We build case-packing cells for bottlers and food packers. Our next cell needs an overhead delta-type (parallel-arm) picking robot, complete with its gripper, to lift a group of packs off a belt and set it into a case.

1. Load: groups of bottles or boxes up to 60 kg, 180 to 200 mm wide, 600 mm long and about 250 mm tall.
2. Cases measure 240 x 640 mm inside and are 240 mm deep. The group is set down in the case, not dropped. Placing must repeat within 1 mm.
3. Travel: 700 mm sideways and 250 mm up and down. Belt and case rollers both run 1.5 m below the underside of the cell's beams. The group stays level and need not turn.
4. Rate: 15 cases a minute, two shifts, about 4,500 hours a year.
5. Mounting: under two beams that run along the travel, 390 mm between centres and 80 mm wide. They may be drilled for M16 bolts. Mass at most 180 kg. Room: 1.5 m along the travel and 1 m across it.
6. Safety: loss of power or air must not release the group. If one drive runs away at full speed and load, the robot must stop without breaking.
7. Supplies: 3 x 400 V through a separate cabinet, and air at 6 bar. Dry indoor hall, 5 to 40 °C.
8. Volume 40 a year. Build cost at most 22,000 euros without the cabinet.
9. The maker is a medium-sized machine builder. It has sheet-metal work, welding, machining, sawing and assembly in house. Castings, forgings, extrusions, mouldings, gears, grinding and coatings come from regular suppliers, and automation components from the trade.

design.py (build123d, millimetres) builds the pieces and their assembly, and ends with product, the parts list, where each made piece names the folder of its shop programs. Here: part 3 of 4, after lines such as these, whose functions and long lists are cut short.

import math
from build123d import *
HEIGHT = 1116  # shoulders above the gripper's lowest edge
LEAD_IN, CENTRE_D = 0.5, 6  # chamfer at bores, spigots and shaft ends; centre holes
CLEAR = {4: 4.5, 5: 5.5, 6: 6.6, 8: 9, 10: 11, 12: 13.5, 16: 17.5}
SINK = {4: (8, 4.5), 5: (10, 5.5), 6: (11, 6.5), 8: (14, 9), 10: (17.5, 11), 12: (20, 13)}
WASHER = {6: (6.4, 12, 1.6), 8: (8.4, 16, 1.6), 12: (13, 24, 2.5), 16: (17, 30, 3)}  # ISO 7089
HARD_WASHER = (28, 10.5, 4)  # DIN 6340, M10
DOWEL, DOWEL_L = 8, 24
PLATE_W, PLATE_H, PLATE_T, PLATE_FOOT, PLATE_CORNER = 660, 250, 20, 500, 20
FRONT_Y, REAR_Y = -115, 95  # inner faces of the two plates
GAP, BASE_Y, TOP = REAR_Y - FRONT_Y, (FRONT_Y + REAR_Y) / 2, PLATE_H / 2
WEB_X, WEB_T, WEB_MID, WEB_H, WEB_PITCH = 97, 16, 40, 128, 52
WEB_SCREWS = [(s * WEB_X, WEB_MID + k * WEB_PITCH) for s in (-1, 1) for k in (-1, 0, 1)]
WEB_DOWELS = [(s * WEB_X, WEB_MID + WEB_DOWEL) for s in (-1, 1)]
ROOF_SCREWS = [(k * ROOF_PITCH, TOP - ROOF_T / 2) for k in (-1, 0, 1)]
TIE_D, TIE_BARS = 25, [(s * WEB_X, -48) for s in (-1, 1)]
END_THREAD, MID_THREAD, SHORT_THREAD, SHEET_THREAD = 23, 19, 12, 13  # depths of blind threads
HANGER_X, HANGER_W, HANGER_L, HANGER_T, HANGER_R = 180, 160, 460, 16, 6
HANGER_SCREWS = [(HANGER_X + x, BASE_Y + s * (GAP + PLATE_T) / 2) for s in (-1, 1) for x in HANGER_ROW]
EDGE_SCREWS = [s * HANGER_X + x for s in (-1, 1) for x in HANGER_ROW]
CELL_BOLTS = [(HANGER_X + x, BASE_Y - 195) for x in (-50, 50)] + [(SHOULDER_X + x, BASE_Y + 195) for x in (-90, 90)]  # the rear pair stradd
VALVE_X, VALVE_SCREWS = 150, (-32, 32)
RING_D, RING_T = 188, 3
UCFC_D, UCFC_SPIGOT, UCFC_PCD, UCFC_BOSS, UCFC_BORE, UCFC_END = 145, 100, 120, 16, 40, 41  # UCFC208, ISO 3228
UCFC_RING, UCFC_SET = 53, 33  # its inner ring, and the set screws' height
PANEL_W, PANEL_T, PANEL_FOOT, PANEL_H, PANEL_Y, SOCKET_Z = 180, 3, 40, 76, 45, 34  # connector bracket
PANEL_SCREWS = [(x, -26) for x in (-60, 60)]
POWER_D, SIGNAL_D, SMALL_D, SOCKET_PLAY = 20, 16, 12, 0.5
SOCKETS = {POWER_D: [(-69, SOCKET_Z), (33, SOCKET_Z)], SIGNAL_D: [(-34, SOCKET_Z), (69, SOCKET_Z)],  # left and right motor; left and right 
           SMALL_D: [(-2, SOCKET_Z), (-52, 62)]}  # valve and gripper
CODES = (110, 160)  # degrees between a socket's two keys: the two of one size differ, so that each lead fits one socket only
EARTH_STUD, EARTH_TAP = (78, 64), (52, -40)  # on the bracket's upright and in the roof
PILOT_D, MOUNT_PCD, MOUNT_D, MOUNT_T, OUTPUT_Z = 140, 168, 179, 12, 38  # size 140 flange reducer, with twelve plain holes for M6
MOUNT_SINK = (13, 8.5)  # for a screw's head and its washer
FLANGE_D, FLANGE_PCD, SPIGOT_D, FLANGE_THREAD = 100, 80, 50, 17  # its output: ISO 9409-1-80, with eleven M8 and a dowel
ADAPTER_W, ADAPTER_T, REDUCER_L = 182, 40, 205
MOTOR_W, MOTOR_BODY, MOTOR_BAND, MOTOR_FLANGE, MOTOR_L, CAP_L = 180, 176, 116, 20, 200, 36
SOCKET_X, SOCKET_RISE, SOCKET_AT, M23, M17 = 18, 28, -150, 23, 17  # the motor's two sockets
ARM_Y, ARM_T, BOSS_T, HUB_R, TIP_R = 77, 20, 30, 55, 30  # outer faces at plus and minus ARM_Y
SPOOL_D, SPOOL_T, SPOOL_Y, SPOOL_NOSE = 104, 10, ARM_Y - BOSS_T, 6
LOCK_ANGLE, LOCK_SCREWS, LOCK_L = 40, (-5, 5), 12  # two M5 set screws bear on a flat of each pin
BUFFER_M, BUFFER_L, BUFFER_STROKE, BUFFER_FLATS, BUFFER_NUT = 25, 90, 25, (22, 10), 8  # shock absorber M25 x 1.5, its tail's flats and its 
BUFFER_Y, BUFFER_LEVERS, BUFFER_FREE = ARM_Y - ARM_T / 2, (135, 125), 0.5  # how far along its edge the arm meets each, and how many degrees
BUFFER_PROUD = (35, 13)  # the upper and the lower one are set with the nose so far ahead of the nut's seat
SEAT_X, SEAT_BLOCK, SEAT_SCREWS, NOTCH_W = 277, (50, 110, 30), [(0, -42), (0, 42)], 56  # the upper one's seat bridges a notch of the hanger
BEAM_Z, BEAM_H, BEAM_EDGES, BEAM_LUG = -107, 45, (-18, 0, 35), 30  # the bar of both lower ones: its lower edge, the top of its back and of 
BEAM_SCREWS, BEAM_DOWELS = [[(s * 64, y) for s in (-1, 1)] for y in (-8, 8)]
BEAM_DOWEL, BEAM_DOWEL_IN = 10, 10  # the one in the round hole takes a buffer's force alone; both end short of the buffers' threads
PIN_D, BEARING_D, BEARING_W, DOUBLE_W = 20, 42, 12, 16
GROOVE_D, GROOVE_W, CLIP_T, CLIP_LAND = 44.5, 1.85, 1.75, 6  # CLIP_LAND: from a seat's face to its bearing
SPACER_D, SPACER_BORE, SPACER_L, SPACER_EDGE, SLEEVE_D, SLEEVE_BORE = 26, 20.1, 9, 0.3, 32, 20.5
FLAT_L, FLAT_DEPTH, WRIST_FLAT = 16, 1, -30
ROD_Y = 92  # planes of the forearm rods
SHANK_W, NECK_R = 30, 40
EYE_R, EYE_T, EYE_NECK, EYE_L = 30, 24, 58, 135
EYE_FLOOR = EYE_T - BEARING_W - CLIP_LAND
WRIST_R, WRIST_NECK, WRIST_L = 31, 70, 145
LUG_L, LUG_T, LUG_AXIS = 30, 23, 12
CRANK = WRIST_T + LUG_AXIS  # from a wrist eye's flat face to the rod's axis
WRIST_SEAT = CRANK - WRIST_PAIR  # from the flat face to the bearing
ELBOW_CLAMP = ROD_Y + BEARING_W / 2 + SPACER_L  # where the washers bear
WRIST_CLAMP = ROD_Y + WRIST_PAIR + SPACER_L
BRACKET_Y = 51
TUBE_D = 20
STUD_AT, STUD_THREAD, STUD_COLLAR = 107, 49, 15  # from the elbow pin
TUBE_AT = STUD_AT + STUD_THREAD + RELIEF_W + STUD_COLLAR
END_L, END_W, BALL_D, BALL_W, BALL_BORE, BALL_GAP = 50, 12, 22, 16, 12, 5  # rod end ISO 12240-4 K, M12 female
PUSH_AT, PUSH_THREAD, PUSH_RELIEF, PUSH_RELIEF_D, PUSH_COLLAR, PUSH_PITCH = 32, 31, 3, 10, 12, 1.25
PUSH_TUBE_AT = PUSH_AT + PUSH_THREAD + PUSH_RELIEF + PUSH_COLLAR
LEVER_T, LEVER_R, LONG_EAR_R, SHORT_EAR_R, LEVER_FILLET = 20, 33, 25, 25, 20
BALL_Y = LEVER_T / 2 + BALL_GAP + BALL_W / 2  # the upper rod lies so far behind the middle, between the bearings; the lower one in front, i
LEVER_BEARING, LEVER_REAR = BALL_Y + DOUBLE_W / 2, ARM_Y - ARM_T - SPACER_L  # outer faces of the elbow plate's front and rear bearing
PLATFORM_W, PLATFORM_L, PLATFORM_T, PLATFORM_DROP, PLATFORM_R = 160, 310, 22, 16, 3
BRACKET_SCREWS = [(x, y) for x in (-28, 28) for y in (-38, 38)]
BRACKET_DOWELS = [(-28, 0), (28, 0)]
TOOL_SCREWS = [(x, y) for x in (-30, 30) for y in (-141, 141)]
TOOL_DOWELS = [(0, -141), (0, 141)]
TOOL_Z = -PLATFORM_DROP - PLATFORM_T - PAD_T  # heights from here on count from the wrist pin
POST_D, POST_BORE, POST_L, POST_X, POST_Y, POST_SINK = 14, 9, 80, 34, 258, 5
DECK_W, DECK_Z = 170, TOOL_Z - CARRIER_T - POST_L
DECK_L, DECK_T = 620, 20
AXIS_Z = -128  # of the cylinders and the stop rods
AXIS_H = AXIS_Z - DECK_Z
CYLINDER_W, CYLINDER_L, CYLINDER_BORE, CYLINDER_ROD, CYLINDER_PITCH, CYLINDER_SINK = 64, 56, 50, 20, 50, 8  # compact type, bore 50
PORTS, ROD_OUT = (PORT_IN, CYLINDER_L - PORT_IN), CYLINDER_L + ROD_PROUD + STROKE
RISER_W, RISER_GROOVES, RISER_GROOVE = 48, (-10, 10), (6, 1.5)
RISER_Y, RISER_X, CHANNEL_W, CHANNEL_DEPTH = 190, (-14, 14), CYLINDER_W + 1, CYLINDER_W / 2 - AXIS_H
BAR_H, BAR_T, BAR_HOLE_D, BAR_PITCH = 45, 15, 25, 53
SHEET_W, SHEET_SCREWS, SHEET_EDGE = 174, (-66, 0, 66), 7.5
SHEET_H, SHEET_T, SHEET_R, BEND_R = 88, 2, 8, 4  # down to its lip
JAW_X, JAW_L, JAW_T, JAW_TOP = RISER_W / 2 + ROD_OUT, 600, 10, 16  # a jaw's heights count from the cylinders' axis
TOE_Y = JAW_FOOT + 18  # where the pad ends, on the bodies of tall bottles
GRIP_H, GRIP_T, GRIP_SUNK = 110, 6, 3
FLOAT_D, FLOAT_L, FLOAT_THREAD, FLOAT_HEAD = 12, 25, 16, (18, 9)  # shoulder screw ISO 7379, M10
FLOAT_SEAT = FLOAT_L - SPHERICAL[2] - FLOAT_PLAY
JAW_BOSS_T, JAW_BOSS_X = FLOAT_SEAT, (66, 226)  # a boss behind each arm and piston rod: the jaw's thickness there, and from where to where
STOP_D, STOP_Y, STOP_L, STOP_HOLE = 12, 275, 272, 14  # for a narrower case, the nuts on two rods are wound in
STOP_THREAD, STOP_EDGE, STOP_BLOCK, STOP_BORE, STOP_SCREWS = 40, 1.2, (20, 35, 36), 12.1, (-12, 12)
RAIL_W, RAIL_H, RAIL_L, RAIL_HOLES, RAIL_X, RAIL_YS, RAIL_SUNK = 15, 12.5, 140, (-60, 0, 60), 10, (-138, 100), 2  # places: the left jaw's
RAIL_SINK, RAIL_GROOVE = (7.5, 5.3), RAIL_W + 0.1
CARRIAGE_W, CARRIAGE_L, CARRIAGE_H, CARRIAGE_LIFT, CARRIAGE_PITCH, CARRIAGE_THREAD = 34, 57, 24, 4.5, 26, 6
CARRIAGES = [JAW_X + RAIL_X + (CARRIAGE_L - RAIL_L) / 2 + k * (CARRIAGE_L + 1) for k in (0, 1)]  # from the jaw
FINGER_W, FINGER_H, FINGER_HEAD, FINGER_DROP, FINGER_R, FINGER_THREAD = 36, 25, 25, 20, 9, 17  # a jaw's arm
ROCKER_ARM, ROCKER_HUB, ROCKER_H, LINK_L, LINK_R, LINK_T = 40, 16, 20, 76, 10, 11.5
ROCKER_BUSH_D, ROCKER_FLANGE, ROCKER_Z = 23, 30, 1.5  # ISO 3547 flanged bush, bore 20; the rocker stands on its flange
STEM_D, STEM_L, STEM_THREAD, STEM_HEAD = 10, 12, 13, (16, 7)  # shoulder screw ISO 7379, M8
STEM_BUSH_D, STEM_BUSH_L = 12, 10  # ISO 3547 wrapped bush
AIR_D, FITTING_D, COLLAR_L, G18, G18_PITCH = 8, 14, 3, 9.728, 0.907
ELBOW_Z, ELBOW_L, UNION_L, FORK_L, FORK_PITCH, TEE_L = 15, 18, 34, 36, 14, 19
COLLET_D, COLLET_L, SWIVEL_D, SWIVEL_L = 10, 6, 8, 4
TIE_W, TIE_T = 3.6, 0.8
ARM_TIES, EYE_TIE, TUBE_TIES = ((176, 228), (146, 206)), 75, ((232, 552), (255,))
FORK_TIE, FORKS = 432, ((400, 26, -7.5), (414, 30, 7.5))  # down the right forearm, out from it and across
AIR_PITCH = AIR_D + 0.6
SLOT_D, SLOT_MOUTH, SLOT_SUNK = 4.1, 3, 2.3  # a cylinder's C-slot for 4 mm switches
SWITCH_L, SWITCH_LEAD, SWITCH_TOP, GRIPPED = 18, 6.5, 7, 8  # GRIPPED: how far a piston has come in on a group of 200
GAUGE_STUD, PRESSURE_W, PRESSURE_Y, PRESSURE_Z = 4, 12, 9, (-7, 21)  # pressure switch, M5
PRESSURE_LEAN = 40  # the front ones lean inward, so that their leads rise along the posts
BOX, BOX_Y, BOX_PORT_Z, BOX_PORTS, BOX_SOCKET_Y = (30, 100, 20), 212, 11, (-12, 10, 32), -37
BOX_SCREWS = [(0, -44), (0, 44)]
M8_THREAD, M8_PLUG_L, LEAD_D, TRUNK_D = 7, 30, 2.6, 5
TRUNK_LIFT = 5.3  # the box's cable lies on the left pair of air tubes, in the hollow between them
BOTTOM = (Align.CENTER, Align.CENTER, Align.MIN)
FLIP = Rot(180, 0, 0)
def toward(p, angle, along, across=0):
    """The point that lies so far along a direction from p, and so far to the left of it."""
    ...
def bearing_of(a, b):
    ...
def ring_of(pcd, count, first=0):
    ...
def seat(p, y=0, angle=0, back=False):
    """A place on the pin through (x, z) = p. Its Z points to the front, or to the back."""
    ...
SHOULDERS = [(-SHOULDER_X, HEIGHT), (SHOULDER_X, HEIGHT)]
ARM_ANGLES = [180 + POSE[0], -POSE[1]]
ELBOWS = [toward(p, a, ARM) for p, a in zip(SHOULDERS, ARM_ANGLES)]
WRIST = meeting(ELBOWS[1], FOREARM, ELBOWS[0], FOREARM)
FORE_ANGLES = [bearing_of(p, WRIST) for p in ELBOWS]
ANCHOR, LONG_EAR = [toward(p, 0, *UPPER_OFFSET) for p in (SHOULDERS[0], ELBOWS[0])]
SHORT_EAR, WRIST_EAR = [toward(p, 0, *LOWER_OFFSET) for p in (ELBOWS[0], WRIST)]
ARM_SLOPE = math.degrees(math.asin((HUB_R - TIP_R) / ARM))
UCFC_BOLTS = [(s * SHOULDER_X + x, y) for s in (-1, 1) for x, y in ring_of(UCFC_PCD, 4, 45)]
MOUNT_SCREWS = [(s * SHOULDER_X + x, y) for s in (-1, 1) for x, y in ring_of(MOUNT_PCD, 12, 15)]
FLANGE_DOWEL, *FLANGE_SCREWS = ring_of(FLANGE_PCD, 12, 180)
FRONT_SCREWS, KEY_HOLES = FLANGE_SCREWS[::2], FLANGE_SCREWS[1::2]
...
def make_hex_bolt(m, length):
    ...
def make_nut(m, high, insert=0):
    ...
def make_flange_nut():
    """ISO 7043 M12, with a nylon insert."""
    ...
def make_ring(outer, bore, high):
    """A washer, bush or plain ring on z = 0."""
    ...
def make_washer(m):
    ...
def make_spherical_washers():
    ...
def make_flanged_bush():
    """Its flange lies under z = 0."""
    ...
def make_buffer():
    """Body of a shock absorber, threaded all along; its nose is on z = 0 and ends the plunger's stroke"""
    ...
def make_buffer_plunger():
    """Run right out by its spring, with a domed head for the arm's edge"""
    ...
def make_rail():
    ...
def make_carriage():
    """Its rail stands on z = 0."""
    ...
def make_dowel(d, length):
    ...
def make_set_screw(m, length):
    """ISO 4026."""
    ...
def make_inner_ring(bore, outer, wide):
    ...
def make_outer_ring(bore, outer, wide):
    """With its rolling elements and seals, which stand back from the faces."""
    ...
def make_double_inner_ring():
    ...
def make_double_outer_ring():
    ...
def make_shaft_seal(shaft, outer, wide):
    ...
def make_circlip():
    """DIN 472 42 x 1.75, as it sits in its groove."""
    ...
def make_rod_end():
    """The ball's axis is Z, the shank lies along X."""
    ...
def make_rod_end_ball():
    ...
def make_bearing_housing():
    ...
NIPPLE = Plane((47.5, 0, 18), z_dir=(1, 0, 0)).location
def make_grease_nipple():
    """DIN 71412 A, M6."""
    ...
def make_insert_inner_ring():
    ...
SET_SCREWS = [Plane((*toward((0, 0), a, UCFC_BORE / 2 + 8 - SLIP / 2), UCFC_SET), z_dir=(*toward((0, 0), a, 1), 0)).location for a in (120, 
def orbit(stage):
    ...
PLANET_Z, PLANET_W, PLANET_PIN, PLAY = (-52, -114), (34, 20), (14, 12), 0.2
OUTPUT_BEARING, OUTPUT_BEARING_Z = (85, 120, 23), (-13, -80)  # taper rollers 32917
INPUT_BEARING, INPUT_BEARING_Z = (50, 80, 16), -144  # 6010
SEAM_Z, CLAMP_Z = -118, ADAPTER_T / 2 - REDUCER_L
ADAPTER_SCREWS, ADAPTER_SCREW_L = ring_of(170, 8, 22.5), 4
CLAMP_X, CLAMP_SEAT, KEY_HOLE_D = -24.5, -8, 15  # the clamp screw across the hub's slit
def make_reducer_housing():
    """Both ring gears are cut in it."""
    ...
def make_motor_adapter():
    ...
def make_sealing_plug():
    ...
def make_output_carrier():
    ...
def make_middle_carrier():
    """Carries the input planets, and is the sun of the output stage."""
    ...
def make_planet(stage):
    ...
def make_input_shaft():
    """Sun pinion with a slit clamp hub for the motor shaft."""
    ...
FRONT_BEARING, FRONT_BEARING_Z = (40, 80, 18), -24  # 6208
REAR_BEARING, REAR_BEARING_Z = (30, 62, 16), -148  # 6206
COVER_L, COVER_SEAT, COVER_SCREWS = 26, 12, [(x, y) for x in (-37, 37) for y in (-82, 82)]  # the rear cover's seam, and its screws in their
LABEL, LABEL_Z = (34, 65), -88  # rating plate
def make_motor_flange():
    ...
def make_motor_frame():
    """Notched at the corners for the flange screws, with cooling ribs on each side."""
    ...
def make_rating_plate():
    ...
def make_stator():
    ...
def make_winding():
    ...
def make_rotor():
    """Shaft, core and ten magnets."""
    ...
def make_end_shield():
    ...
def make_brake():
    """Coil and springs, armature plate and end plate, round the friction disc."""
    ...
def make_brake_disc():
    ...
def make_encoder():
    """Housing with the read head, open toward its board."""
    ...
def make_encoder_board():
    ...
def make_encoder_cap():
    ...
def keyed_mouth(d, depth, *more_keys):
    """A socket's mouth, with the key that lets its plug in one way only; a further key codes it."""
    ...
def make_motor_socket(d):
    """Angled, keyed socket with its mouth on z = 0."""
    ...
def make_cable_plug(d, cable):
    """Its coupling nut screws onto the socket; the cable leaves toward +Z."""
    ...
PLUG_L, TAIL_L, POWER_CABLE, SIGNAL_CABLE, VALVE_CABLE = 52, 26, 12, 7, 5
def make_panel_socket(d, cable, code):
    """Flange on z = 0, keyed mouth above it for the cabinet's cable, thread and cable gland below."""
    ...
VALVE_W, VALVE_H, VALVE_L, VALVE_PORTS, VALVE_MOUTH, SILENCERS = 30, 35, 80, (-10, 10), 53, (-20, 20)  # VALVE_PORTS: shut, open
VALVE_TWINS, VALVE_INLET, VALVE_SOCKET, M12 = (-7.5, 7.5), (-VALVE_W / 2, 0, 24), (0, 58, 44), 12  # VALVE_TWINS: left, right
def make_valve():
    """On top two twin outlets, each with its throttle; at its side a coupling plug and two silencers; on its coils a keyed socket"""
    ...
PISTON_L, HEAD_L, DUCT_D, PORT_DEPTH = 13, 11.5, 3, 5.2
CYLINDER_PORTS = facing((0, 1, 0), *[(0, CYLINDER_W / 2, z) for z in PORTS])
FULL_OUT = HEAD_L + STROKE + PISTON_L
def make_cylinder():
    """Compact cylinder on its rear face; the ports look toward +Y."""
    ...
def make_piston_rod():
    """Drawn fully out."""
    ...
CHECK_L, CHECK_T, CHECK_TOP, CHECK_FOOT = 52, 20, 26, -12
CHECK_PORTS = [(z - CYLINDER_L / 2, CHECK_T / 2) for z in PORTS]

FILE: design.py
def make_check_valve():
    """Lies with y = 0 on its cylinder's ports. Each port stays shut until the other line has pressure; the button vents both."""
    with BuildPart() as part:
        with Locations((0, CHECK_T / 2, CHECK_FOOT)):
            Box(CHECK_L, CHECK_T, CHECK_TOP - CHECK_FOOT, align=BOTTOM)
        with Locations(facing((0, 1, 0), (0, CHECK_T, CHECK_TOP / 2))):
            Cylinder(4, 4, align=BOTTOM)
        with Locations(on(CHECK_TOP, CHECK_PORTS)):
            drilled(G18, PORT_DEPTH)
            drilled(5, CHECK_TOP)
        with Locations(facing((0, -1, 0), *[(x, 0, 0) for x, _ in CHECK_PORTS])):
            drilled(G18 + 0.2, CHECK_T)
    return part.part


BANJO_THREAD, BANJO_HEAD = 5, 4


def make_banjo_bolt(gauge_port=False):
    """Holds a check valve on a cylinder's port, which lies on z = 0, and lets the air through. The one at the rod end has an M5 port in its head."""
    top = CHECK_T + BANJO_HEAD
    with BuildPart() as part:
        revolve(shaft_section(-BANJO_THREAD, (G18, BANJO_THREAD + CHECK_T)), Axis.Z)
        extrude(hexagon(14, CHECK_T), BANJO_HEAD)
        with Locations(facing((0, 0, -1), (0, 0, -BANJO_THREAD))):
            drilled(5, BANJO_THREAD + CHECK_T / 2 + DUCT_D)
        with Locations((0, 0, CHECK_T / 2)):
            for turn in (0, 90):
                Cylinder(DUCT_D / 2, 2 * G18, rotation=(90, turn, 0), mode=Mode.SUBTRACT)
        if gauge_port:
            with Locations((0, 0, top)):
                drilled(5, GAUGE_STUD + 2)
                drilled(DUCT_D, top)
    return part.part


def mouth(depth):
    """Takes a release collar and the tube."""
    drilled(COLLET_D, COLLET_L)
    drilled(AIR_D + 0.2, depth)


def make_fitting_stem():
    with BuildPart() as part:
        revolve(shaft_section(-4.5, (G18, 4.5), (SWIVEL_D, 7 + SWIVEL_L)), Axis.Z)
        extrude(hexagon(13, 0), 7)
        Hole(2.5)
    return part.part


def make_fitting_elbow():
    """Swivels on its stem; the tube leaves along X."""
    with BuildPart() as part:
        revolve(shaft_section(7, (FITTING_D + 1, ELBOW_Z + 1)), Axis.Z)
        fillet(rims(part, FITTING_D + 1, ELBOW_Z + 8), 4)
        with Locations(facing((1, 0, 0), (0, 0, ELBOW_Z))):
            Cylinder(FITTING_D / 2 - 0.5, ELBOW_L, align=BOTTOM)
        with Locations(facing((1, 0, 0), (ELBOW_L, 0, ELBOW_Z))):
            mouth(ELBOW_L - 4)
            drilled(4, ELBOW_L)
        with Locations(facing((0, 0, -1), (0, 0, 7))):
            drilled(SWIVEL_D, SWIVEL_L)
            drilled(5, ELBOW_Z - 4.5)
    return part.part


def make_release_collar():
    with BuildPart() as part:
        revolve(shaft_section(-COLLET_L, (COLLET_D, COLLET_L), (FITTING_D - 1, COLLAR_L)), Axis.Z)
        Hole(AIR_D / 2 + 0.1)
    return part.part


def make_union():
    with BuildPart() as part:
        revolve(shaft_section(-UNION_L / 2 - COLLAR_L, (FITTING_D - 1, COLLAR_L - 1), (COLLET_D, 1), (FITTING_D, UNION_L), (COLLET_D, 1), (FITTING_D - 1, COLLAR_L - 1)), Axis.Z)
        Hole(AIR_D / 2 + 0.1)
    return part.part


def make_fork():
    """Y fitting: one tube in at z = 0, two out at the top."""
    with BuildPart() as part:
        Cylinder(FITTING_D / 2, FORK_L / 2, align=BOTTOM)
        with BuildSketch(Plane.XY.offset(FORK_L / 2 - 4)):
            SlotOverall(FORK_PITCH + FITTING_D + 0.4, FITTING_D + 0.4)
        extrude(amount=FORK_L / 2 + 4)
        with Locations((-FORK_PITCH / 2, 0, FORK_L), (FORK_PITCH / 2, 0, FORK_L), *facing((0, 0, -1), (0, 0, 0))):
            mouth(FORK_L / 2 - 1)
        with Locations((0, 0, FORK_L / 2)):
            Box(FORK_PITCH + 4, 5, 4, mode=Mode.SUBTRACT)
    return part.part


def make_tee():
    """Its run lies along Z, its branch along X"""
    with BuildPart() as part:
        Cylinder(FITTING_D / 2, 2 * TEE_L)
        with Locations(facing((1, 0, 0), (0, 0, 0))):
            Cylinder(FITTING_D / 2 - 0.2, TEE_L, align=BOTTOM)
        Hole(AIR_D / 2 + 0.2)
        with Locations(facing((1, 0, 0), (TEE_L, 0, 0))):
            drilled(AIR_D + 0.2, TEE_L)
    return part.part


def cable_tie(inside, head=-4):
    """A strap round this outline, with its head on the right, at this height."""
    with BuildPart() as part:
        with BuildSketch():
            add(inside)
            offset(amount=TIE_T)
            with Locations((inside.bounding_box().max.X + 2, head)):
                Rectangle(4, 4)
            add(inside, mode=Mode.SUBTRACT)
        extrude(amount=TIE_W / 2, both=True)
    return part.part


def over_bar(wide, high, trunk):
    """Round a bar below y = 0 and two air tubes on it, and round the gripper's cable on those."""
    x, top = AIR_PITCH / 2 + AIR_D / 2 + 0.3, AIR_D + 0.8
    ridge = [(0, top / 2 + TRUNK_LIFT + 0.7 * TRUNK_D)] * trunk
    with BuildSketch() as outline:
        Polygon((-wide / 2, -high), (wide / 2, -high), (wide / 2, 0), (x, top), *ridge, (-x, top), (-wide / 2, 0), align=None)
        fillet(outline.vertices().filter_by_position(Axis.Y, 1, 2 * top), 3)
    return outline.sketch


def make_arm_tie(trunk=False):
    return cable_tie(over_bar(ARM_T, 29.8, trunk))


def make_eye_tie(trunk=False):
    return cable_tie(over_bar(EYE_T, SHANK_W, trunk))


TUBE_AIR = 13.8  # from a forearm tube's axis to the air tubes tied on it


def make_tube_tie(trunk=False):
    with BuildSketch() as outline:
        add(taper((0, 0), TUBE_D / 2, (0, TUBE_AIR - (2 if trunk else 3)), TUBE_D / 2 + 0.4))
    return cable_tie(outline.sketch)


def make_fork_tie():
    """Round the right forearm and both Y fittings."""
    with BuildSketch() as outline:
        with BuildLine():
            CenterArc((0, 0), TUBE_D / 2, 0, 360)
            for _, out, x in FORKS:
                for s in (-1, 1):
                    CenterArc((x, out + s * FORK_PITCH / 2), FITTING_D / 2 + 0.2, 0, 360)
        make_hull()
    return cable_tie(outline.sketch, FORKS[1][1])


# ---- Sensors

def make_piston_switch():
    """Lies along Z in a cylinder's slot, where its set screw clamps it; the lead leaves along Y"""
    with BuildPart() as part:
        with BuildSketch():
            Circle(SLOT_D / 2 - 0.05)
            Rectangle(SLOT_MOUTH - 0.1, SLOT_SUNK + 0.2, align=(Align.CENTER, Align.MIN))
        extrude(amount=SWITCH_L / 2, both=True)
        with Locations(facing((0, 1, 0), (0, SLOT_SUNK + 0.2, -SWITCH_LEAD))):
            Cylinder(2.4, SWITCH_TOP - SLOT_SUNK - 0.2, align=BOTTOM)
        with Locations(facing((0, 1, 0), (0, SWITCH_TOP, -SWITCH_LEAD))):
            drilled(LEAD_D + 0.2, 4)
        with Locations(facing((0, 1, 0), (0, SWITCH_TOP, SWITCH_LEAD))):
            drilled(2, 2 * SWITCH_TOP)
    return part.part


def make_pressure_switch():
    """Its swivelling stud points to -Y; the lead leaves along Z"""
    low, high = PRESSURE_Z
    with BuildPart() as part:
        with Locations((0, PRESSURE_Y, low)):
            Box(PRESSURE_W, PRESSURE_W, high - low, align=BOTTOM)
        with BuildSketch(Plane.XZ):
            RegularPolygon(4, 6, major_radius=False)
        extrude(amount=-PRESSURE_Y)
        with Locations(facing((0, -1, 0), (0, 0, 0))):
            Cylinder(2.5, GAUGE_STUD, align=BOTTOM)
        with Locations(facing((0, -1, 0), (0, -GAUGE_STUD, 0))):
            drilled(2, GAUGE_STUD + 2)
        with Locations((0, PRESSURE_Y, high)):
            drilled(LEAD_D + 0.2, 8)
    return part.part


BOX_MOUTHS = [facing((s, 0, 0), (s * BOX[0] / 2, y, BOX_PORT_Z))[0] for s in (-1, 1) for y in BOX_PORTS]
BOX_SOCKET = facing((-1, 0, 0), (-BOX[0] / 2 - 12, BOX_SOCKET_Y, BOX_PORT_Z))[0]


def make_sensor_box():
    """Three M8 sockets on each side, and a keyed M12 socket for the cable to the base"""
    with BuildPart() as part:
        with BuildSketch():
            RectangleRounded(*BOX[:2], 3)
        extrude(amount=BOX[2])
        with Locations(BOX_SOCKET):
            Cylinder(M12 / 2, 12, align=(Align.CENTER, Align.CENTER, Align.MAX))
            keyed_mouth(M12 - 3, 8)
        with Locations(BOX_MOUTHS):
            drilled(8, M8_THREAD + 2)
        with Locations(on(BOX[2], BOX_SCREWS)):
            drilled(CLEAR[4], BOX[2])
    return part.part


def make_sensor_plug():
    """M8, moulded on a switch's lead, which leaves toward +Z; its three pins key it"""
    with BuildPart() as part:
        revolve(shaft_section(-M8_THREAD, (8, M8_THREAD), (10, 8), (9, 14), (5, M8_PLUG_L - 22)), Axis.Z)
        with Locations((0, 0, M8_PLUG_L)):
            drilled(LEAD_D + 0.2, 10)
    return part.part


# ---- Words for the assembly and the product

def copies(piece, places):
    return [place * piece for place in places]


def spread(frames, points, z=0, turn=Location()):
    """The same pattern in each of these frames."""
    return [frame * Pos(x, y, z) * turn for frame in frames for x, y in points]


def mirrored(points):
    """The left hanger's points, then the right one's."""
    return [(s * x, y) for s in (-1, 1) for x, y in points]


def named(name, *numbers):
    return [f"{name}-{n}" for n in numbers]


def share(name, count, k=0):
    """The k-th lot of so many copies."""
    return named(name, *range(k * count + 1, (k + 1) * count + 1))


def lots(k, counts):
    return [copy for name, count in counts.items() for copy in share(name, count, k)]


def made(name, material, finish, **more):
    return {name: {"folder": name.lower().replace(" ", "_"), "material": material, "finish": finish, **more}}


def bought(name, what, finish, **more):
    return {name: {"bought": what, "finish": finish, **more}}


def unit(what, parts):
    return {name: {"bought": what, "material": material, "finish": finish, "grams": grams, **(more[0] if more else {})}
            for name, (material, finish, grams, *more) in parts.items()}


def put(names, way=None, travel=0, **more):
    return {"put": names, **({"from": list(way), "travel": travel} if way else {}), **more}


def hinge(name, parent, child, p, y=0, sense=-1, **more):
    return {"name": name, "type": "hinge", "on": parent, "moves": child, "at": [p[0], y, p[1]], "axis": [0, sense, 0], **more}


def loop(a, b, p, y=0):
    return {"between": [a, b], "at": [p[0], y, p[1]], "axis": [0, 1, 0]}


def along(body, place, x=0, y=0, z=0, sense=1):
    """A cable's point in a frame, running along that frame's Z."""
    return [body, list((place * Pos(x, y, z)).position), list(place.z_axis.direction * sense)]


def heading(body, origin, x, y, z, angle, drift=0):
    """A cable's point, running at this angle in the plane of motion."""
    c, s = toward((0, 0), angle, 1)
    return [body, [origin[0] + x, y, origin[1] + z], [c, drift, s]]


if __name__ == "__main__":
    ROD = Rot(0, 90, 0)  # turns a turned piece's axis along the link
    base, wrist = Pos(0, 0, HEIGHT), Pos(WRIST[0], 0, WRIST[1])
    front_plate, rear_plate = seat((0, HEIGHT), FRONT_Y), seat((0, HEIGHT), REAR_Y + PLATE_T)
    top = base * Pos(0, 0, TOP)
    valve, panel = top * Pos(-VALVE_X, BASE_Y, HANGER_T), top * Pos(0, PANEL_Y, 0)
    valve_socket = valve * Pos(VALVE_SOCKET)
    turned = (Location(), Rot(0, 0, 180))  # the gripper's two halves
    beam = rear_plate * Pos(0, BEAM_Z, PLATE_T)
    seats = [top * Pos(s * SEAT_X, BUFFER_Y, HANGER_T) * t for s, t in zip((-1, 1), turned[::-1])]
    buffer_nuts = [s * SEAT_FACE.location for s in seats] + [beam * facing(way, place)[0] for place, way in BEAM_FEET]
    buffers = [n * Pos(0, 0, -BUFFER_PROUD[0]) for n in buffer_nuts[:2]] + [n * Pos(0, 0, BUFFER_PROUD[1]) * FLIP for n in buffer_nuts[2:]]
    flanges = [seat(p, FRONT_Y - PLATE_T) for p in SHOULDERS]
    inserts = [seat(p, FRONT_Y - PLATE_T, a) for p, a in zip(SHOULDERS, ARM_ANGLES)]
    reducers = [seat(p, REAR_Y + PLATE_T) for p in SHOULDERS]
    outputs = [seat(p, REAR_Y + PLATE_T, a) for p, a in zip(SHOULDERS, ARM_ANGLES)]
    motors = [r * Pos(0, 0, -REDUCER_L) for r in reducers]
    arms = [seat(p, 0, a) for p, a in zip(SHOULDERS, ARM_ANGLES)]
    elbows, wrist_pin = [seat(p) for p in ELBOWS], seat(WRIST)
    both = (Location(), FLIP)  # the front half of a pivot, and the rear
    fores = [(k, s) for k in (0, 1) for s in (-1, 1)]  # left front, left rear, right front, right rear
    rods = [seat(ELBOWS[k], s * ROD_Y, FORE_ANGLES[k], s < 0) for k, s in fores]  # Z toward the middle plane
    elbow_eyes = [r * Pos(0, 0, -EYE_T / 2) for r in rods]
    wrist_eyes = [seat(WRIST, s * (ROD_Y + (CRANK, -CRANK)[k]), FORE_ANGLES[k] + 180, (s < 0) == (k == 0)) for k, s in fores]
    plugs = [w * Pos(WRIST_L, 0, CRANK) * ROD for w in wrist_eyes]
    ends = [seat(ANCHOR, BALL_Y, ARM_ANGLES[0], True), seat(LONG_EAR, BALL_Y, ARM_ANGLES[0] + 180, True),
            seat(SHORT_EAR, -BALL_Y, FORE_ANGLES[0]), seat(WRIST_EAR, -BALL_Y, FORE_ANGLES[0] + 180)]
    singles = [e * Pos(0, 0, EYE_FLOOR) for e in elbow_eyes]
    doubles = [w * Pos(0, 0, WRIST_SEAT + DOUBLE_W) * FLIP for w in wrist_eyes] + [elbows[0] * FLIP * Pos(0, 0, z) for z in (-LEVER_BEARING, LEVER_REAR - DOUBLE_W)]
    LOCK_OUT, CLIP_PLAY = PIN_D / 2 - FLAT_DEPTH + LOCK_L, (GROOVE_W - CLIP_T) / 2
    locks = ([arm * Pos(0, 0, -ARM_Y) * place for arm in arms for place in lock_screws(LOCK_OUT)]
             + [wrist_pin * place for place in facing((0, 1, 0), *[(0, LOCK_OUT, WRIST_FLAT + z) for z in LOCK_SCREWS])])
    nuts = [e * h * Pos(0, 0, clamp) for e, clamp in zip(elbows + [wrist_pin], (ELBOW_CLAMP, ELBOW_CLAMP, WRIST_CLAMP)) for h in both]
    platform, tool, deck = [wrist * Pos(0, 0, z) for z in (-PLATFORM_DROP, TOOL_Z, DECK_Z)]
    deck_ends = [deck * t * Rot(90, 0, 0) for t in turned]  # Z toward that end
    across = [wrist * t * Plane((0, 0, AXIS_Z), (0, -1, 0), (-1, 0, 0)).location for t in turned]  # Z toward the left and the right jaw
    jaws = [a * Pos(0, 0, JAW_X) for a in across]
    rails = [deck * t * Pos(RAIL_X, y, -RAIL_SUNK) for t in turned for y in RAIL_YS]
    carriages = [rail * Pos(at - JAW_X - RAIL_X, 0, 0) for rail in rails for at in CARRIAGES]
    stop_blocks = [deck * Pos(0, s * STOP_Y, 0) for s in (-1, 1)]
    rocker = deck * Pos(0, 0, ROCKER_Z) * Rot(0, 0, bearing_of((0, 0), ROCKER_END))
    cleats = [deck * t * Pos(-JAW_X, -ROCKER_ARM, ROCKER_Z) for t in turned]
    links = [deck * t * Pos(*ROCKER_END, ROCKER_Z + LINK_T + WASHER[8][2]) * Rot(0, 0, bearing_of(ROCKER_END, CLEAT_AT)) * Pos(LINK_L / 2, 0, 0) for t in turned]
    stems = spread(links, [(-LINK_L / 2, 0), (LINK_L / 2, 0)])  # each link's on the rocker and on the cleat
    earths = [panel * Plane((EARTH_STUD[0], -PANEL_T, EARTH_STUD[1]), (1, 0, 0), (0, -1, 0)).location, base * Pos(EARTH_TAP[0], BASE_Y + EARTH_TAP[1], TOP)]
    EARTH_STACK = SERRATED[2] + RING_LUG_T
    cylinders = [a * Pos(s * RISER_Y, 0, RISER_W / 2) * Rot(0, 0, -90 * s) for a in across for s in (-1, 1)]  # their ports look toward the deck's ends
    CHECK_X, CHECK_Y, PORT_Z = (RISER_W + CYLINDER_L) / 2, RISER_Y + CYLINDER_W / 2, AXIS_Z + CHECK_TOP
    checks = [wrist * t * Pos(-CHECK_X, -s * CHECK_Y, AXIS_Z) * Rot(0, 0, 90 + 90 * s) for t in turned for s in (-1, 1)]
    ports = [(s * (RISER_W / 2 + z), e * (CHECK_Y + CHECK_T / 2)) for s in (-1, 1) for e in (-1, 1) for z in PORTS]
    fittings = [wrist * Pos(x, y, PORT_Z) * Rot(0, 0, math.copysign(90, -y)) for x, y in ports]
    banjos = [c * port for port in CYLINDER_PORTS for c in cylinders]  # at the four rear ends, then at the rod ends
    gauges = [wrist * Pos(x, y, AXIS_Z) * turned[y < 0] * Pos(0, CHECK_T / 2 + BANJO_HEAD, 0) * Rot(0, math.copysign(PRESSURE_LEAN, x) * (y < 0), 0) for x, y in ports[1::2]]
    MAGNET = RISER_W / 2 + FULL_OUT - PISTON_L / 2
    switches = [across[0] * Pos(-RISER_Y, CYLINDER_W / 2 - SLOT_SUNK, MAGNET),  # on the left rear cylinder: open; on the right rear one: on the group
                across[1] * Pos(RISER_Y, CYLINDER_W / 2 - SLOT_SUNK, MAGNET - GRIPPED) * Rot(0, 180, 0)]
    switch_screws = [s * facing((0, 1, 0), (0, 4 - SLOT_D / 2, SWITCH_LEAD))[0] for s in switches]
    box = tool * Pos(0, BOX_Y, 0)
    box_socket, box_mouths = box * BOX_SOCKET, [box * mouth for mouth in BOX_MOUTHS]
    ARM_AIR_Y = ARM_T / 2 - ARM_Y

    def on_arm(k, along):
        """On the top edge of a front arm plate: Y points away from the edge, Z to the elbow."""
        up = (-1, 1)[k]
        way = ARM_ANGLES[k] - up * ARM_SLOPE
        x, z = toward(SHOULDERS[k], way, along, up * HUB_R)
        c, s = toward((0, 0), way, 1)
        return Plane((x, ARM_AIR_Y, z), (0, up, 0), (c, 0, s)).location

    def on_forearm(k, along, out=0):
        """On a front forearm rod: Y points to the outer side, where the air tubes lie, Z to the wrist."""
        side = (-1, 1)[k]
        x, z = toward(ELBOWS[k], FORE_ANGLES[k], along, side * out)
        c, s = toward((0, 0), FORE_ANGLES[k], 1)
        return Plane((x, -ROD_Y, z), (0, side, 0), (c, 0, s)).location

    PORT_LINE, TEE_ANGLE = WRIST[1] + PORT_Z + ELBOW_Z, 140
    tees = [seat((WRIST[0] + x, PORT_LINE), y, TEE_ANGLE) for (x, _), y in zip(ports, (-48, -88))]
    branches, outlets = [t * ROD for t in tees], [f * Pos(0, 0, ELBOW_Z) * ROD for f in fittings]
    unions = [seat(toward(WRIST, 0, -118, 94), -ROD_Y - AIR_PITCH / 2, 250) * ROD, branches[0] * Pos(0, 0, 62) * FLIP]
    forks = [on_forearm(1, at, out) * Pos(x, 0, 0) * Rot(0, 0, 90) for at, out, x in FORKS]
    fork_mouths = [FLIP, Pos(-FORK_PITCH / 2, 0, FORK_L), Pos(FORK_PITCH / 2, 0, FORK_L)]
    motor_sockets = [[m * Pos(x, MOTOR_BODY / 2 + SOCKET_RISE, SOCKET_AT) for m in motors] for x in (-SOCKET_X, SOCKET_X)]
    panel_sockets = [[panel * Pos(x, -PANEL_T, z) * Rot(90, 0, 0) for x, z in places] for places in SOCKETS.values()]
    planets = [spread(frames, ring_of(2 * orbit(stage), 3), PLANET_Z[stage]) for stage, frames in enumerate((outputs, reducers))]
    ucfc_bolts, centre, ARM_IN = ring_of(UCFC_PCD, 4, 45), [(0, 0)], ARM_Y - ARM_T

    def raised(frames, *heights):
        return [frame * Pos(0, 0, z) for frame in frames for z in heights]

    def down(frames, x):
        """So far down each link, with Z along it."""
        return [frame * Pos(x, 0, 0) * ROD for frame in frames]

    def halves(frames):
        return [frame * half for frame in frames for half in both]

    assembly = Compound(children=[
        front_plate * make_front_plate(),  # Front plate-1
        rear_plate * make_rear_plate(),  # Rear plate-1
        *copies(make_web(), [base * Plane((s * WEB_X, BASE_Y, WEB_MID), (0, 1, 0), (1, 0, 0)).location for s in (-1, 1)]),  # Web
        base * Pos(0, BASE_Y, TOP) * make_roof(),  # Roof-1
        *copies(make_tie_bar(), spread([rear_plate], TIE_BARS, PLATE_T)),  # Tie bar
        beam * make_buffer_bar(),  # Buffer bar-1

        *copies(make_dowel(BEAM_DOWEL, DOWEL_L), spread([beam], BEAM_DOWELS, BEAM_DOWEL_IN - DOWEL_L)),  # Bar dowel
        *copies(make_cap_screw(8, 35), spread([rear_plate], BEAM_BOLTS, 0, FLIP)),  # Bar screw
        *copies(make_dowel(DOWEL, DOWEL_L), spread([rear_plate * Pos(0, 0, PLATE_T), front_plate], WEB_DOWELS, -DOWEL_L / 2)),  # Web dowel
        *copies(make_cap_screw(8, 40), spread([rear_plate], WEB_SCREWS + ROOF_SCREWS, 0, FLIP)),  # Rear screw
        *copies(make_cap_screw(12, 40), spread([rear_plate], TIE_BARS, 0, FLIP)),  # Rear tie screw
        *copies(make_cap_screw(8, 30), spread([front_plate], WEB_SCREWS + ROOF_SCREWS, PLATE_T - SINK[8][1])),  # Front screw
        *copies(make_cap_screw(12, 25), spread([front_plate], TIE_BARS, PLATE_T - SINK[12][1])),  # Front tie screw
        *copies(make_hanger(), [top * Pos(0, 0, HANGER_T) * Rot(0, 180, 0), top]),  # Hanger
        *copies(make_cap_screw(10, 35), spread([top], mirrored(HANGER_SCREWS) + mirrored(ANCHOR_BOLTS)[:2], HANGER_T)),  # Hanger screw
        *copies(make_washer(16), spread([top], mirrored(CELL_BOLTS), 0, FLIP)),  # Cell washer
        *copies(make_hex_bolt(16, 40), spread([top], mirrored(CELL_BOLTS), -WASHER[16][2], FLIP)),  # Cell bolt
        *copies(make_buffer_seat(), seats),  # Buffer seat
        *copies(make_cap_screw(10, 45), spread(seats, SEAT_SCREWS, SEAT_BLOCK[2])),  # Seat screw
        *copies(make_buffer(), buffers),  # Buffer
        *copies(make_buffer_plunger(), buffers),  # Buffer plunger
        *copies(make_nut(BUFFER_M, BUFFER_NUT), buffer_nuts),  # Buffer nut
        seat((-HANGER_X, HEIGHT + TOP), LEVER_T / 2) * make_anchor(),  # Anchor-1
        *copies(make_dowel(DOWEL, DOWEL_L), spread([top], mirrored(ANCHOR_PINS)[:2], -DOWEL_L / 2)),  # Anchor dowel
        *copies(make_seat_ring(), raised(flanges, -RING_T)),  # Seat ring
        *copies(make_bearing_housing(), flanges),  # Bearing housing
        *copies(make_grease_nipple(), [flange * NIPPLE for flange in flanges]),  # Grease nipple
        *copies(make_ring(80, 72, 23), raised(flanges, 1)),  # Insert outer ring
        *copies(make_ring(72, UCFC_RING + 0.1, 19), raised(flanges, 2)),  # Insert seal
        *copies(make_insert_inner_ring(), inserts),  # Insert inner ring
        *copies(make_set_screw(8, 8), [i * s for i in inserts for s in SET_SCREWS]),  # Set screw
        *copies(make_washer(12), spread(flanges, ucfc_bolts, UCFC_BOSS)),  # Bearing washer
        *copies(make_hex_bolt(12, 35), spread(flanges, ucfc_bolts, UCFC_BOSS + WASHER[12][2])),  # Bearing bolt
        *copies(make_reducer_housing(), reducers),  # Reducer housing
        *copies(make_motor_adapter(), reducers),  # Motor adapter
        *copies(make_cap_screw(6, ADAPTER_SCREW_L), spread(reducers, ADAPTER_SCREWS, ADAPTER_T - REDUCER_L - SINK[6][1])),  # Adapter screw
        *copies(make_shaft_seal(FLANGE_D, 132, 9), raised(reducers, 10)),  # Output seal
        *copies(make_outer_ring(*OUTPUT_BEARING), raised(reducers, *OUTPUT_BEARING_Z)),  # Output bearing cup
        *copies(make_inner_ring(*OUTPUT_BEARING), raised(reducers, *OUTPUT_BEARING_Z)),  # Output bearing cone
        *copies(make_output_carrier(), outputs),  # Output carrier
        *copies(make_planet(0), planets[0]),  # Output planet
        *copies(make_middle_carrier(), reducers),  # Middle carrier
        *copies(make_planet(1), planets[1]),  # Input planet
        *copies(make_input_shaft(), reducers),  # Input shaft
        *copies(make_outer_ring(*INPUT_BEARING), raised(reducers, INPUT_BEARING_Z)),  # Input outer ring
        *copies(make_inner_ring(*INPUT_BEARING), raised(reducers, INPUT_BEARING_Z)),  # Input inner ring
        *copies(make_cap_screw(8, 25), [r * Pos(CLAMP_X, CLAMP_SEAT, CLAMP_Z) * Rot(90, 0, 0) for r in reducers]),  # Clamp screw
        *copies(make_sealing_plug(), [r * Pos(CLAMP_X, -ADAPTER_W / 2, CLAMP_Z) * Rot(90, 0, 0) for r in reducers]),  # Adapter plug
        *copies(make_washer(6), spread([rear_plate], MOUNT_SCREWS, PLATE_T - MOUNT_SINK[1])),  # Reducer washer
        *copies(make_cap_screw(6, 35), spread([rear_plate], MOUNT_SCREWS, PLATE_T - MOUNT_SINK[1] + WASHER[6][2])),  # Reducer screw
        *copies(make_nut(6, NUT_H[6]), spread([rear_plate], MOUNT_SCREWS, -MOUNT_T, FLIP)),  # Reducer nut
        *copies(make_motor_flange(), motors),  # Motor flange
        *copies(make_motor_frame(), motors),  # Motor frame
        *copies(make_cap_screw(5, 10), spread(motors, COVER_SCREWS, COVER_SEAT - MOTOR_L, FLIP)),  # Cover screw
        *copies(make_rating_plate(), [m * Plane((-MOTOR_BODY / 2, 0, LABEL_Z), (0, 1, 0), (-1, 0, 0)).location for m in motors]),  # Rating plate
        *copies(make_stator(), motors),  # Stator
        *copies(make_winding(), motors),  # Winding
        *copies(make_rotor(), motors),  # Rotor
        *copies(make_shaft_seal(FRONT_BEARING[0], 62, 7), raised(motors, -4)),  # Motor seal
        *copies(make_outer_ring(*FRONT_BEARING), raised(motors, FRONT_BEARING_Z)),  # Motor front outer ring
        *copies(make_inner_ring(*FRONT_BEARING), raised(motors, FRONT_BEARING_Z)),  # Motor front inner ring
        *copies(make_outer_ring(*REAR_BEARING), raised(motors, REAR_BEARING_Z)),  # Motor rear outer ring
        *copies(make_inner_ring(*REAR_BEARING), raised(motors, REAR_BEARING_Z)),  # Motor rear inner ring
        *copies(make_end_shield(), motors),  # End shield
        *copies(make_brake(), motors),  # Brake
        *copies(make_brake_disc(), motors),  # Brake disc
        *copies(make_encoder(), motors),  # Encoder
        *copies(make_ring(46, 10, 2), raised(motors, -MOTOR_L - 22)),  # Encoder disc
        *copies(make_encoder_board(), motors),  # Encoder board
        *copies(make_encoder_cap(), motors),  # Encoder cap
        *copies(make_motor_socket(M23), motor_sockets[0]),  # Motor power socket
        *copies(make_motor_socket(M17), motor_sockets[1]),  # Motor encoder socket
        *copies(make_cap_screw(12, 40), spread(motors, MOTOR_SCREWS, -MOTOR_FLANGE, FLIP)),  # Motor screw
        *copies(make_cable_plug(M23, POWER_CABLE), motor_sockets[0]),  # Power plug
        *copies(make_cable_plug(M17, SIGNAL_CABLE), motor_sockets[1]),  # Encoder plug
        panel * make_connector_bracket(),  # Connector bracket-1
        *copies(make_cap_screw(6, 12), spread([panel], PANEL_SCREWS, PANEL_T)),  # Bracket screw
        panel_sockets[0][0] * make_panel_socket(POWER_D, POWER_CABLE, CODES[0]),  # Power socket-1
        panel_sockets[0][1] * make_panel_socket(POWER_D, POWER_CABLE, CODES[1]),  # Right power socket-1
        *copies(make_nut(POWER_D, 10), spread(panel_sockets[0], centre, -PANEL_T, FLIP)),  # Power socket nut
        panel_sockets[1][0] * make_panel_socket(SIGNAL_D, SIGNAL_CABLE, CODES[0]),  # Signal socket-1
        panel_sockets[1][1] * make_panel_socket(SIGNAL_D, SIGNAL_CABLE, CODES[1]),  # Right signal socket-1
        *copies(make_nut(SIGNAL_D, 8), spread(panel_sockets[1], centre, -PANEL_T, FLIP)),  # Signal socket nut
        panel_sockets[2][0] * make_panel_socket(SMALL_D, VALVE_CABLE, CODES[0]),  # Valve socket-1
        panel_sockets[2][1] * make_panel_socket(SMALL_D, TRUNK_D, CODES[1]),  # Gripper socket-1
        *copies(make_nut(SMALL_D, 6), spread(panel_sockets[2], centre, -PANEL_T, FLIP)),  # Small socket nut
        earths[0] * Pos(0, 0, -PANEL_T) * FLIP * make_cap_screw(6, 20),  # Earth stud-1
        *copies(make_ring(*SERRATED), earths),  # Earth washer
        *copies(make_ring_lug(), raised(earths, SERRATED[2])),  # Earth lug
        *copies(make_nut(6, NUT_H[6]), raised(earths[:1], EARTH_STACK, EARTH_STACK + NUT_H[6])),  # Earth nut
        earths[1] * Pos(0, 0, EARTH_STACK) * make_cap_screw(6, 12),  # Earth screw-1
        valve * make_valve(),  # Valve-1
        *copies(make_cap_screw(4, 45), spread([valve], [(0, y) for y in VALVE_SCREWS], VALVE_H)),  # Valve screw
        valve_socket * make_cable_plug(M12, VALVE_CABLE),  # Valve plug-1
        *copies(make_shoulder_shaft(), arms),  # Shoulder shaft
        *copies(make_arm_plate(), raised(halves(arms), -ARM_Y)),  # Arm plate
        *copies(make_dowel(DOWEL, 45), spread(arms, [FLANGE_DOWEL], -ARM_Y - 7)),  # Flange dowel
        *copies(make_dowel(DOWEL, DOWEL_L), spread(arms, [FLANGE_DOWEL], SPOOL_Y - SPOOL_T)),  # Arm dowel
        *copies(make_cap_screw(8, 55), spread(arms, FLANGE_SCREWS, SPOOL_T - SPOOL_Y)),  # Output screw
        *copies(make_ring(*HARD_WASHER), spread(arms, FRONT_SCREWS, ARM_Y)),  # Arm washer
        *copies(make_cap_screw(10, 45), spread(arms, FRONT_SCREWS, ARM_Y + HARD_WASHER[2])),  # Arm screw
        *copies(make_elbow_pin(), [seat(p, 0, a + LOCK_ANGLE) for p, a in zip(ELBOWS, ARM_ANGLES)]),  # Elbow pin
        seat(WRIST, 0, 90) * make_wrist_pin(),  # Wrist pin-1
        *copies(make_set_screw(5, LOCK_L), locks),  # Lock screw
        elbows[0] * FLIP * Pos(0, 0, -ARM_IN) * make_short_sleeve(),  # Short sleeve-1
        elbows[1] * Pos(0, 0, -ARM_IN) * make_long_sleeve(),  # Long sleeve-1
        *copies(make_bearing_spacer(), raised(halves(elbows), ARM_Y, ELBOW_CLAMP - SPACER_L)
                + raised(halves([wrist_pin]), ROD_Y - SPACER_L / 2, WRIST_CLAMP - SPACER_L) + raised(elbows[:1], -ARM_IN)),  # Bearing spacer
        *copies(make_wrist_spacer(), raised(halves([wrist_pin]), BRACKET_Y)),  # Wrist spacer
        *copies(make_washer(16), nuts),  # Pin washer
        *copies(make_nut(16, NUT_H[16], 4.8), raised(nuts, WASHER[16][2])),  # Pin nut
        *copies(make_inner_ring(PIN_D, BEARING_D, BEARING_W), singles),  # Pivot inner ring
        *copies(make_outer_ring(PIN_D, BEARING_D, BEARING_W), singles),  # Pivot outer ring
        *copies(make_double_inner_ring(), doubles),  # Double inner ring
        *copies(make_double_outer_ring(), doubles),  # Double outer ring
        *copies(make_circlip(), raised(singles, BEARING_W + CLIP_PLAY) + raised(doubles[:4] + doubles[5:], DOUBLE_W + CLIP_PLAY)),  # Circlip
        *copies(make_elbow_eye(), elbow_eyes),  # Elbow eye
        *copies(make_forearm_stud(), down(rods, STUD_AT)),  # Forearm stud
        *copies(make_nut(16, NUT_H[16]), down(rods, EYE_L)),  # Forearm nut
        *copies(make_left_tube(), down(rods[:2], TUBE_AT)),  # Left tube
        *copies(make_right_tube(), down(rods[2:], TUBE_AT)),  # Right tube
        *copies(make_short_plug(), plugs[:2]),  # Short plug
        *copies(make_long_plug(), plugs[2:]),  # Long plug
        *copies(make_wrist_eye(), wrist_eyes),  # Wrist eye
        *copies(make_cap_screw(12, 45), spread(plugs, centre, -LUG_L, FLIP)),  # Plug screw
        elbows[0] * make_elbow_plate(),  # Elbow plate-1
        elbows[0] * Pos(0, 0, DOUBLE_W - LEVER_REAR) * make_inner_spacer(),  # Inner spacer-1
        *copies(make_rod_end(), ends[::2]),  # Rod end
        *copies(make_rod_end_ball(), ends[::2]),  # Rod end ball
        *copies(make_rod_end(), ends[1::2]),  # Left hand rod end
        *copies(make_rod_end_ball(), ends[1::2]),  # Left hand ball
        *copies(make_ball_spacer(), raised(ends, -BALL_GAP - BALL_W / 2)),  # Ball spacer
        *copies(make_cap_screw(12, 40), raised(ends, BALL_W / 2)),  # Ball screw
        *copies(make_nut(12, NUT_H[12]), down(ends[::2], END_L)),  # Rod nut
        *copies(make_nut(12, NUT_H[12]), down(ends[1::2], END_L)),  # Left hand nut
        down(ends, PUSH_AT)[0] * make_upper_rod(),  # Upper rod-1
        down(ends, PUSH_AT)[2] * make_rod_stud(),  # Rod stud-1
        down(ends, PUSH_AT)[3] * make_left_hand_stud(),  # Left hand stud-1
        down(ends, PUSH_TUBE_AT)[2] * make_lower_tube(),  # Lower tube-1
        wrist_pin * make_wrist_bracket(),  # Wrist bracket-1
        platform * make_platform(),  # Platform-1
        *copies(make_dowel(DOWEL, DOWEL_L), spread([platform], BRACKET_DOWELS, -DOWEL_L / 2) + spread([tool], TOOL_DOWELS, -DOWEL_L / 2)),  # Platform dowel
        *copies(make_cap_screw(10, 35), spread([tool], BRACKET_SCREWS, SINK[10][1], FLIP) + spread([platform], TOOL_SCREWS, -SINK[10][1])),  # Platform screw
        tool * make_carrier(),  # Carrier-1
        *copies(make_post(), spread([deck], POSTS)),  # Post
        *copies(make_cap_screw(8, 110), spread([tool], POSTS, -POST_SINK)),  # Post screw
        *copies(make_riser(), [deck * t * Pos(0, -RISER_Y, -CHANNEL_DEPTH) for t in turned]),  # Riser
        *copies(make_cap_screw(8, 30), spread([tool], RISER_SCREWS, -SINK[8][1])),  # Carrier screw
        *copies(make_flat_screw(25), spread([deck], RISER_SCREWS, -DECK_T, FLIP)),  # Deck screw
        deck * make_deck(),  # Deck-1
        *copies(make_end_bar(), spread(deck_ends, [(0, BAR_H / 2)], DECK_L / 2 - BAR_T)),  # End bar
        *copies(make_cap_screw(5, 25), spread([deck], DECK_BAR_SCREWS, SINK[5][1] - DECK_T, FLIP)),  # End bar screw
        *copies(make_end_sheet(), raised(deck_ends, DECK_L / 2)),  # End sheet
        *copies(make_button_screw(12), spread(deck_ends, [(x, -SHEET_EDGE) for x in SHEET_SCREWS], DECK_L / 2 + SHEET_T)),  # Sheet screw
        *copies(make_cylinder(), cylinders),  # Cylinder
        *copies(make_piston_rod(), cylinders),  # Piston rod
        *copies(make_check_valve(), checks),  # Check valve
        *copies(make_banjo_bolt(), banjos[:4]),  # Banjo bolt
        *copies(make_banjo_bolt(gauge_port=True), banjos[4:]),  # Gauge bolt
        *copies(make_pressure_switch(), gauges),  # Pressure switch
        *copies(make_piston_switch(), switches),  # Piston switch
        *copies(make_set_screw(2, 4), switch_screws),  # Switch screw
        box * make_sensor_box(),  # Sensor box-1
        *copies(make_cap_screw(4, 30), spread([box], BOX_SCREWS, BOX[2])),  # Box screw
        *copies(make_sensor_plug(), box_mouths),  # Sensor plug
        box_socket * make_cable_plug(M12, TRUNK_D),  # Box plug-1
        *copies(make_cap_screw(6, 60), spread(cylinders, CYLINDER_SCREWS, CYLINDER_L - CYLINDER_SINK)),  # Cylinder screw
        *copies(make_rail(), rails),  # Rail
        *copies(make_cap_screw(4, 16), spread([deck], RAIL_SCREWS, RAIL_H - RAIL_SUNK - RAIL_SINK[1])),  # Rail screw
        *copies(make_carriage(), carriages),  # Carriage
        *copies(make_jaw_arm(), [rail * Pos(-JAW_X - RAIL_X, 0, CARRIAGE_H) * Rot(90, 0, 0) for rail in rails]),  # Jaw arm
        *copies(make_cap_screw(4, 30), spread(carriages, CARRIAGE_SCREWS, CARRIAGE_H + FINGER_H)),  # Carriage screw
        *copies(make_jaw_plate(), jaws),  # Jaw plate
        *copies(make_grip_pad(), spread(jaws, [(0, TOE_Y)], GRIP_SUNK, Rot(0, 180, 0))),  # Grip pad

        *copies(make_cap_screw(8, 30), spread(jaws, JAW_SCREWS, JAW_BOSS_T)),  # Jaw screw
        *copies(make_spherical_washers(), spread(jaws, JAW_PISTONS, FLOAT_SEAT)),  # Piston washer
        *copies(make_shoulder_screw((10, FLOAT_THREAD), (FLOAT_D, FLOAT_L), FLOAT_HEAD), spread(jaws, JAW_PISTONS)),  # Piston screw
        *copies(make_stop_block(), stop_blocks),  # Stop block
        *copies(make_cap_screw(6, 50), spread([deck], STOP_TAPS, STOP_BLOCK[2])),  # Block screw
        *copies(make_stop_rod(), [block * Pos(0, 0, AXIS_H) * ROD for block in stop_blocks]),  # Stop rod
        *copies(make_set_screw(6, 10), raised(stop_blocks, AXIS_H + STOP_D / 2 + 10)),  # Rod set screw
        *copies(make_flange_nut(), spread(jaws, JAW_STOPS, JAW_T)),  # Stop nut
        rocker * make_rocker(),  # Rocker-1
        rocker * make_flanged_bush(),  # Rocker bush-1
        deck * make_rocker_pin(),  # Rocker pin-1
        *copies(make_jaw_link(), links),  # Jaw link
        *copies(make_cleat(), cleats),  # Cleat
        *copies(make_button_screw(20), spread(jaws, JAW_CLEAT, JAW_T)),  # Cleat screw
        *copies(make_washer(8), raised(stems, -WASHER[8][2])),  # Link washer
        *copies(make_ring(STEM_BUSH_D, STEM_D, STEM_BUSH_L), raised(stems, LEAD_IN)),  # Link bush
        *copies(make_shoulder_screw((8, STEM_THREAD), (STEM_D, STEM_L), STEM_HEAD), stems),  # Link screw
        *copies(make_fitting_stem(), fittings),  # Fitting stem
        *copies(make_fitting_elbow(), fittings),  # Fitting elbow
        *copies(make_release_collar(), raised(outlets, ELBOW_L)),  # Elbow collar
        *copies(make_tee(), tees),  # Tee
        *copies(make_union(), unions),  # Union
        *copies(make_fork(), forks),  # Y fitting
        *copies(make_release_collar(), [f * m for f in forks for m in fork_mouths]),  # Y collar
        *copies(make_arm_tie(trunk=True), [on_arm(0, at) for at in ARM_TIES[0]]),  # Left arm tie
        *copies(make_arm_tie(), [on_arm(1, at) for at in ARM_TIES[1]]),  # Arm tie
        on_forearm(0, EYE_TIE, SHANK_W / 2) * make_eye_tie(trunk=True),  # Left eye tie-1
        on_forearm(1, EYE_TIE, SHANK_W / 2) * make_eye_tie(),  # Eye tie-1
        *copies(make_tube_tie(trunk=True), [on_forearm(0, at) for at in TUBE_TIES[0]]),  # Left tube tie
        *copies(make_tube_tie(), [on_forearm(1, at) for at in TUBE_TIES[1]]),  # Tube tie
        on_forearm(1, FORK_TIE) * make_fork_tie(),  # Fork tie-1
    ])

    AL, STAINLESS, DUPLEX, ALLOY, STEEL, NYLON = "aluminium 6061-T6", "stainless steel 304", "stainless steel 2205", "alloy steel 42CrMo4", "steel", "PA6"
    BLACK, PALE, ORANGE, DARK, ZINC, BLUE = "#232124 paint", "aluminium", "#e0861c paint", "blackened steel", "zinc steel", "#2f74c8 plastic"
    X, Y, Z, NX, NY, NZ = (1, 0, 0), (0, 1, 0), (0, 0, 1), (-1, 0, 0), (0, -1, 0), (0, 0, -1)
    REDUCER = {  # 16.6 kg
        "Reducer housing": (STEEL, "steel", 5300), "Adapter screw": (STEEL, DARK, 4),
        "Motor adapter": ("aluminium", PALE, 3200, {"threads": threads(12, on(-REDUCER_L, MOTOR_SCREWS), 26, Z)}),
        "Output seal": ("rubber NBR", "black rubber", 70), "Output bearing cup": (STEEL, "steel", 500), "Output bearing cone": (STEEL, "steel", 270),
        "Output carrier": (STEEL, "steel", 3400, {"threads": threads(8, on(OUTPUT_Z, FLANGE_SCREWS), FLANGE_THREAD)}),
        "Output planet": (STEEL, "steel", 280), "Middle carrier": (STEEL, "steel", 780), "Input planet": (STEEL, "steel", 190),
        "Input shaft": (STEEL, "steel", 650, {"threads": threads(8, [(CLAMP_X, 1, CLAMP_Z)], 19, Y)}),
        "Input outer ring": (STEEL, "steel", 160), "Input inner ring": (STEEL, "steel", 90)}
    MOTOR = {  # 17.5 kg
        "Motor flange": ("aluminium", "#45454c paint", 1150), "Motor frame": ("aluminium", "#45454c paint", 3900), "Stator": (STEEL, "steel", 3600),
        "Winding": ("copper", "copper", 1500), "Rotor": (STEEL, "steel", 4000), "Motor seal": ("rubber NBR", "black rubber", 20),
        "Motor front outer ring": (STEEL, "steel", 240), "Motor front inner ring": (STEEL, "steel", 130), "Motor rear outer ring": (STEEL, "steel", 130),
        "Motor rear inner ring": (STEEL, "steel", 70), "End shield": ("aluminium", PALE, 420), "Brake": (STEEL, DARK, 1750), "Brake disc": (STEEL, "steel", 200),
        "Encoder": ("aluminium", PALE, 80), "Encoder disc": ("glass", "clear", 8), "Encoder board": ("FR4", "green plastic", 12), "Encoder cap": ("aluminium", "#45454c paint", 180),
        "Cover screw": (STEEL, ZINC, 3), "Rating plate": ("aluminium", PALE, 3),
        "Motor power socket": ("zinc", "nickel", 70, {"threads": threads(M23, [(0, 0, 0)], 12, male=True, pitch=1)}),
        "Motor encoder socket": ("zinc", "nickel", 40, {"threads": threads(M17, [(0, 0, 0)], 12, male=True, pitch=1)})}
    IN_REDUCER = {name: 1 for name in REDUCER} | {"Output bearing cup": 2, "Output bearing cone": 2, "Output planet": 3, "Input planet": 3, "Adapter screw": 8}
    IN_MOTOR = {name: 1 for name in MOTOR} | {"Cover screw": 4}
    # Black cap screws are of class 12.9, bright ones 10.9. All screws that have no lock nut or serrated washer are set with medium thread-locker.
    # On steel the ball screws get 90 Nm, the arm screws 70, the output screws 40 and the reducer screws 16: by friction alone, the output flange then holds 1900 Nm,
    # the housing 2000 and a front arm plate 1500. Heads that bear on aluminium get 8 Nm in M6, 20 in M8, 40 in M10 and 50 in M12.
    SCREWS = {"Rear screw": (8, 40), "Rear tie screw": (12, 40), "Front screw": (8, 30), "Front tie screw": (12, 25), "Hanger screw": (10, 35), "Reducer screw": (6, 35),
              "Motor screw": (12, 40), "Bracket screw": (6, 12), "Valve screw": (4, 45), "Output screw": (8, 55), "Arm screw": (10, 45), "Plug screw": (12, 45),
              "Platform screw": (10, 35), "End bar screw": (5, 25), "Cylinder screw": (6, 60), "Clamp screw": (8, 25), "Rail screw": (4, 16), "Carriage screw": (4, 30),
              "Block screw": (6, 50), "Bar screw": (8, 35), "Seat screw": (10, 45), "Box screw": (4, 30)}
    BRIGHT_SCREWS = {"Ball screw": (12, 40), "Post screw": (8, 110), "Carrier screw": (8, 30), "Jaw screw": (8, 30), "Earth stud": (6, 20), "Earth screw": (6, 12)}
    TIE = dict(material=NYLON, grams=1, flexible=True)
    PUSH_MALE, PUSH_FEMALE = threads(12, [(0, 0, 0)], PUSH_THREAD, Z, male=True, pitch=PUSH_PITCH), threads(12, [(END_L, 0, 0)], 23, NX, pitch=PUSH_PITCH)
    END_HOUSING, END_BALL = (STEEL, "#c9b49a steel", 90, {"threads": PUSH_FEMALE}), (STEEL, "steel", 25)
    BANJO_MALE = threads(G18, [(0, 0, 0)], BANJO_THREAD, male=True, pitch=G18_PITCH)
    edge = [(x, TOP, PLATE_T / 2) for x in EDGE_SCREWS]

    def socket(name, what, d, code, pitch, grams):
        return bought(name, f"panel socket, {what}, M{d} mount, keys coded {code} degrees", "nickel", material="zinc", grams=grams,
                      threads=threads(d, [(0, 0, 0)], 15, male=True, pitch=pitch))

    pieces = {
        **made("Front plate", AL, BLACK, threads=threads(10, edge, END_THREAD, NY) + threads(12, on(PLATE_T - RING_T, UCFC_BOLTS), PLATE_T - RING_T)),
        **made("Rear plate", AL, BLACK, threads=threads(10, edge, END_THREAD, NY)),
        **made("Web", AL, BLACK), **made("Roof", AL, BLACK), **made("Tie bar", AL, BLACK), **made("Hanger", AL, BLACK), **made("Anchor", AL, BLACK),
        **made("Buffer bar", AL, BLACK), **made("Buffer seat", AL, BLACK),
        **made("Seat ring", STAINLESS, "#8f8c8e steel"), **made("Connector bracket", STAINLESS, "stainless steel"),
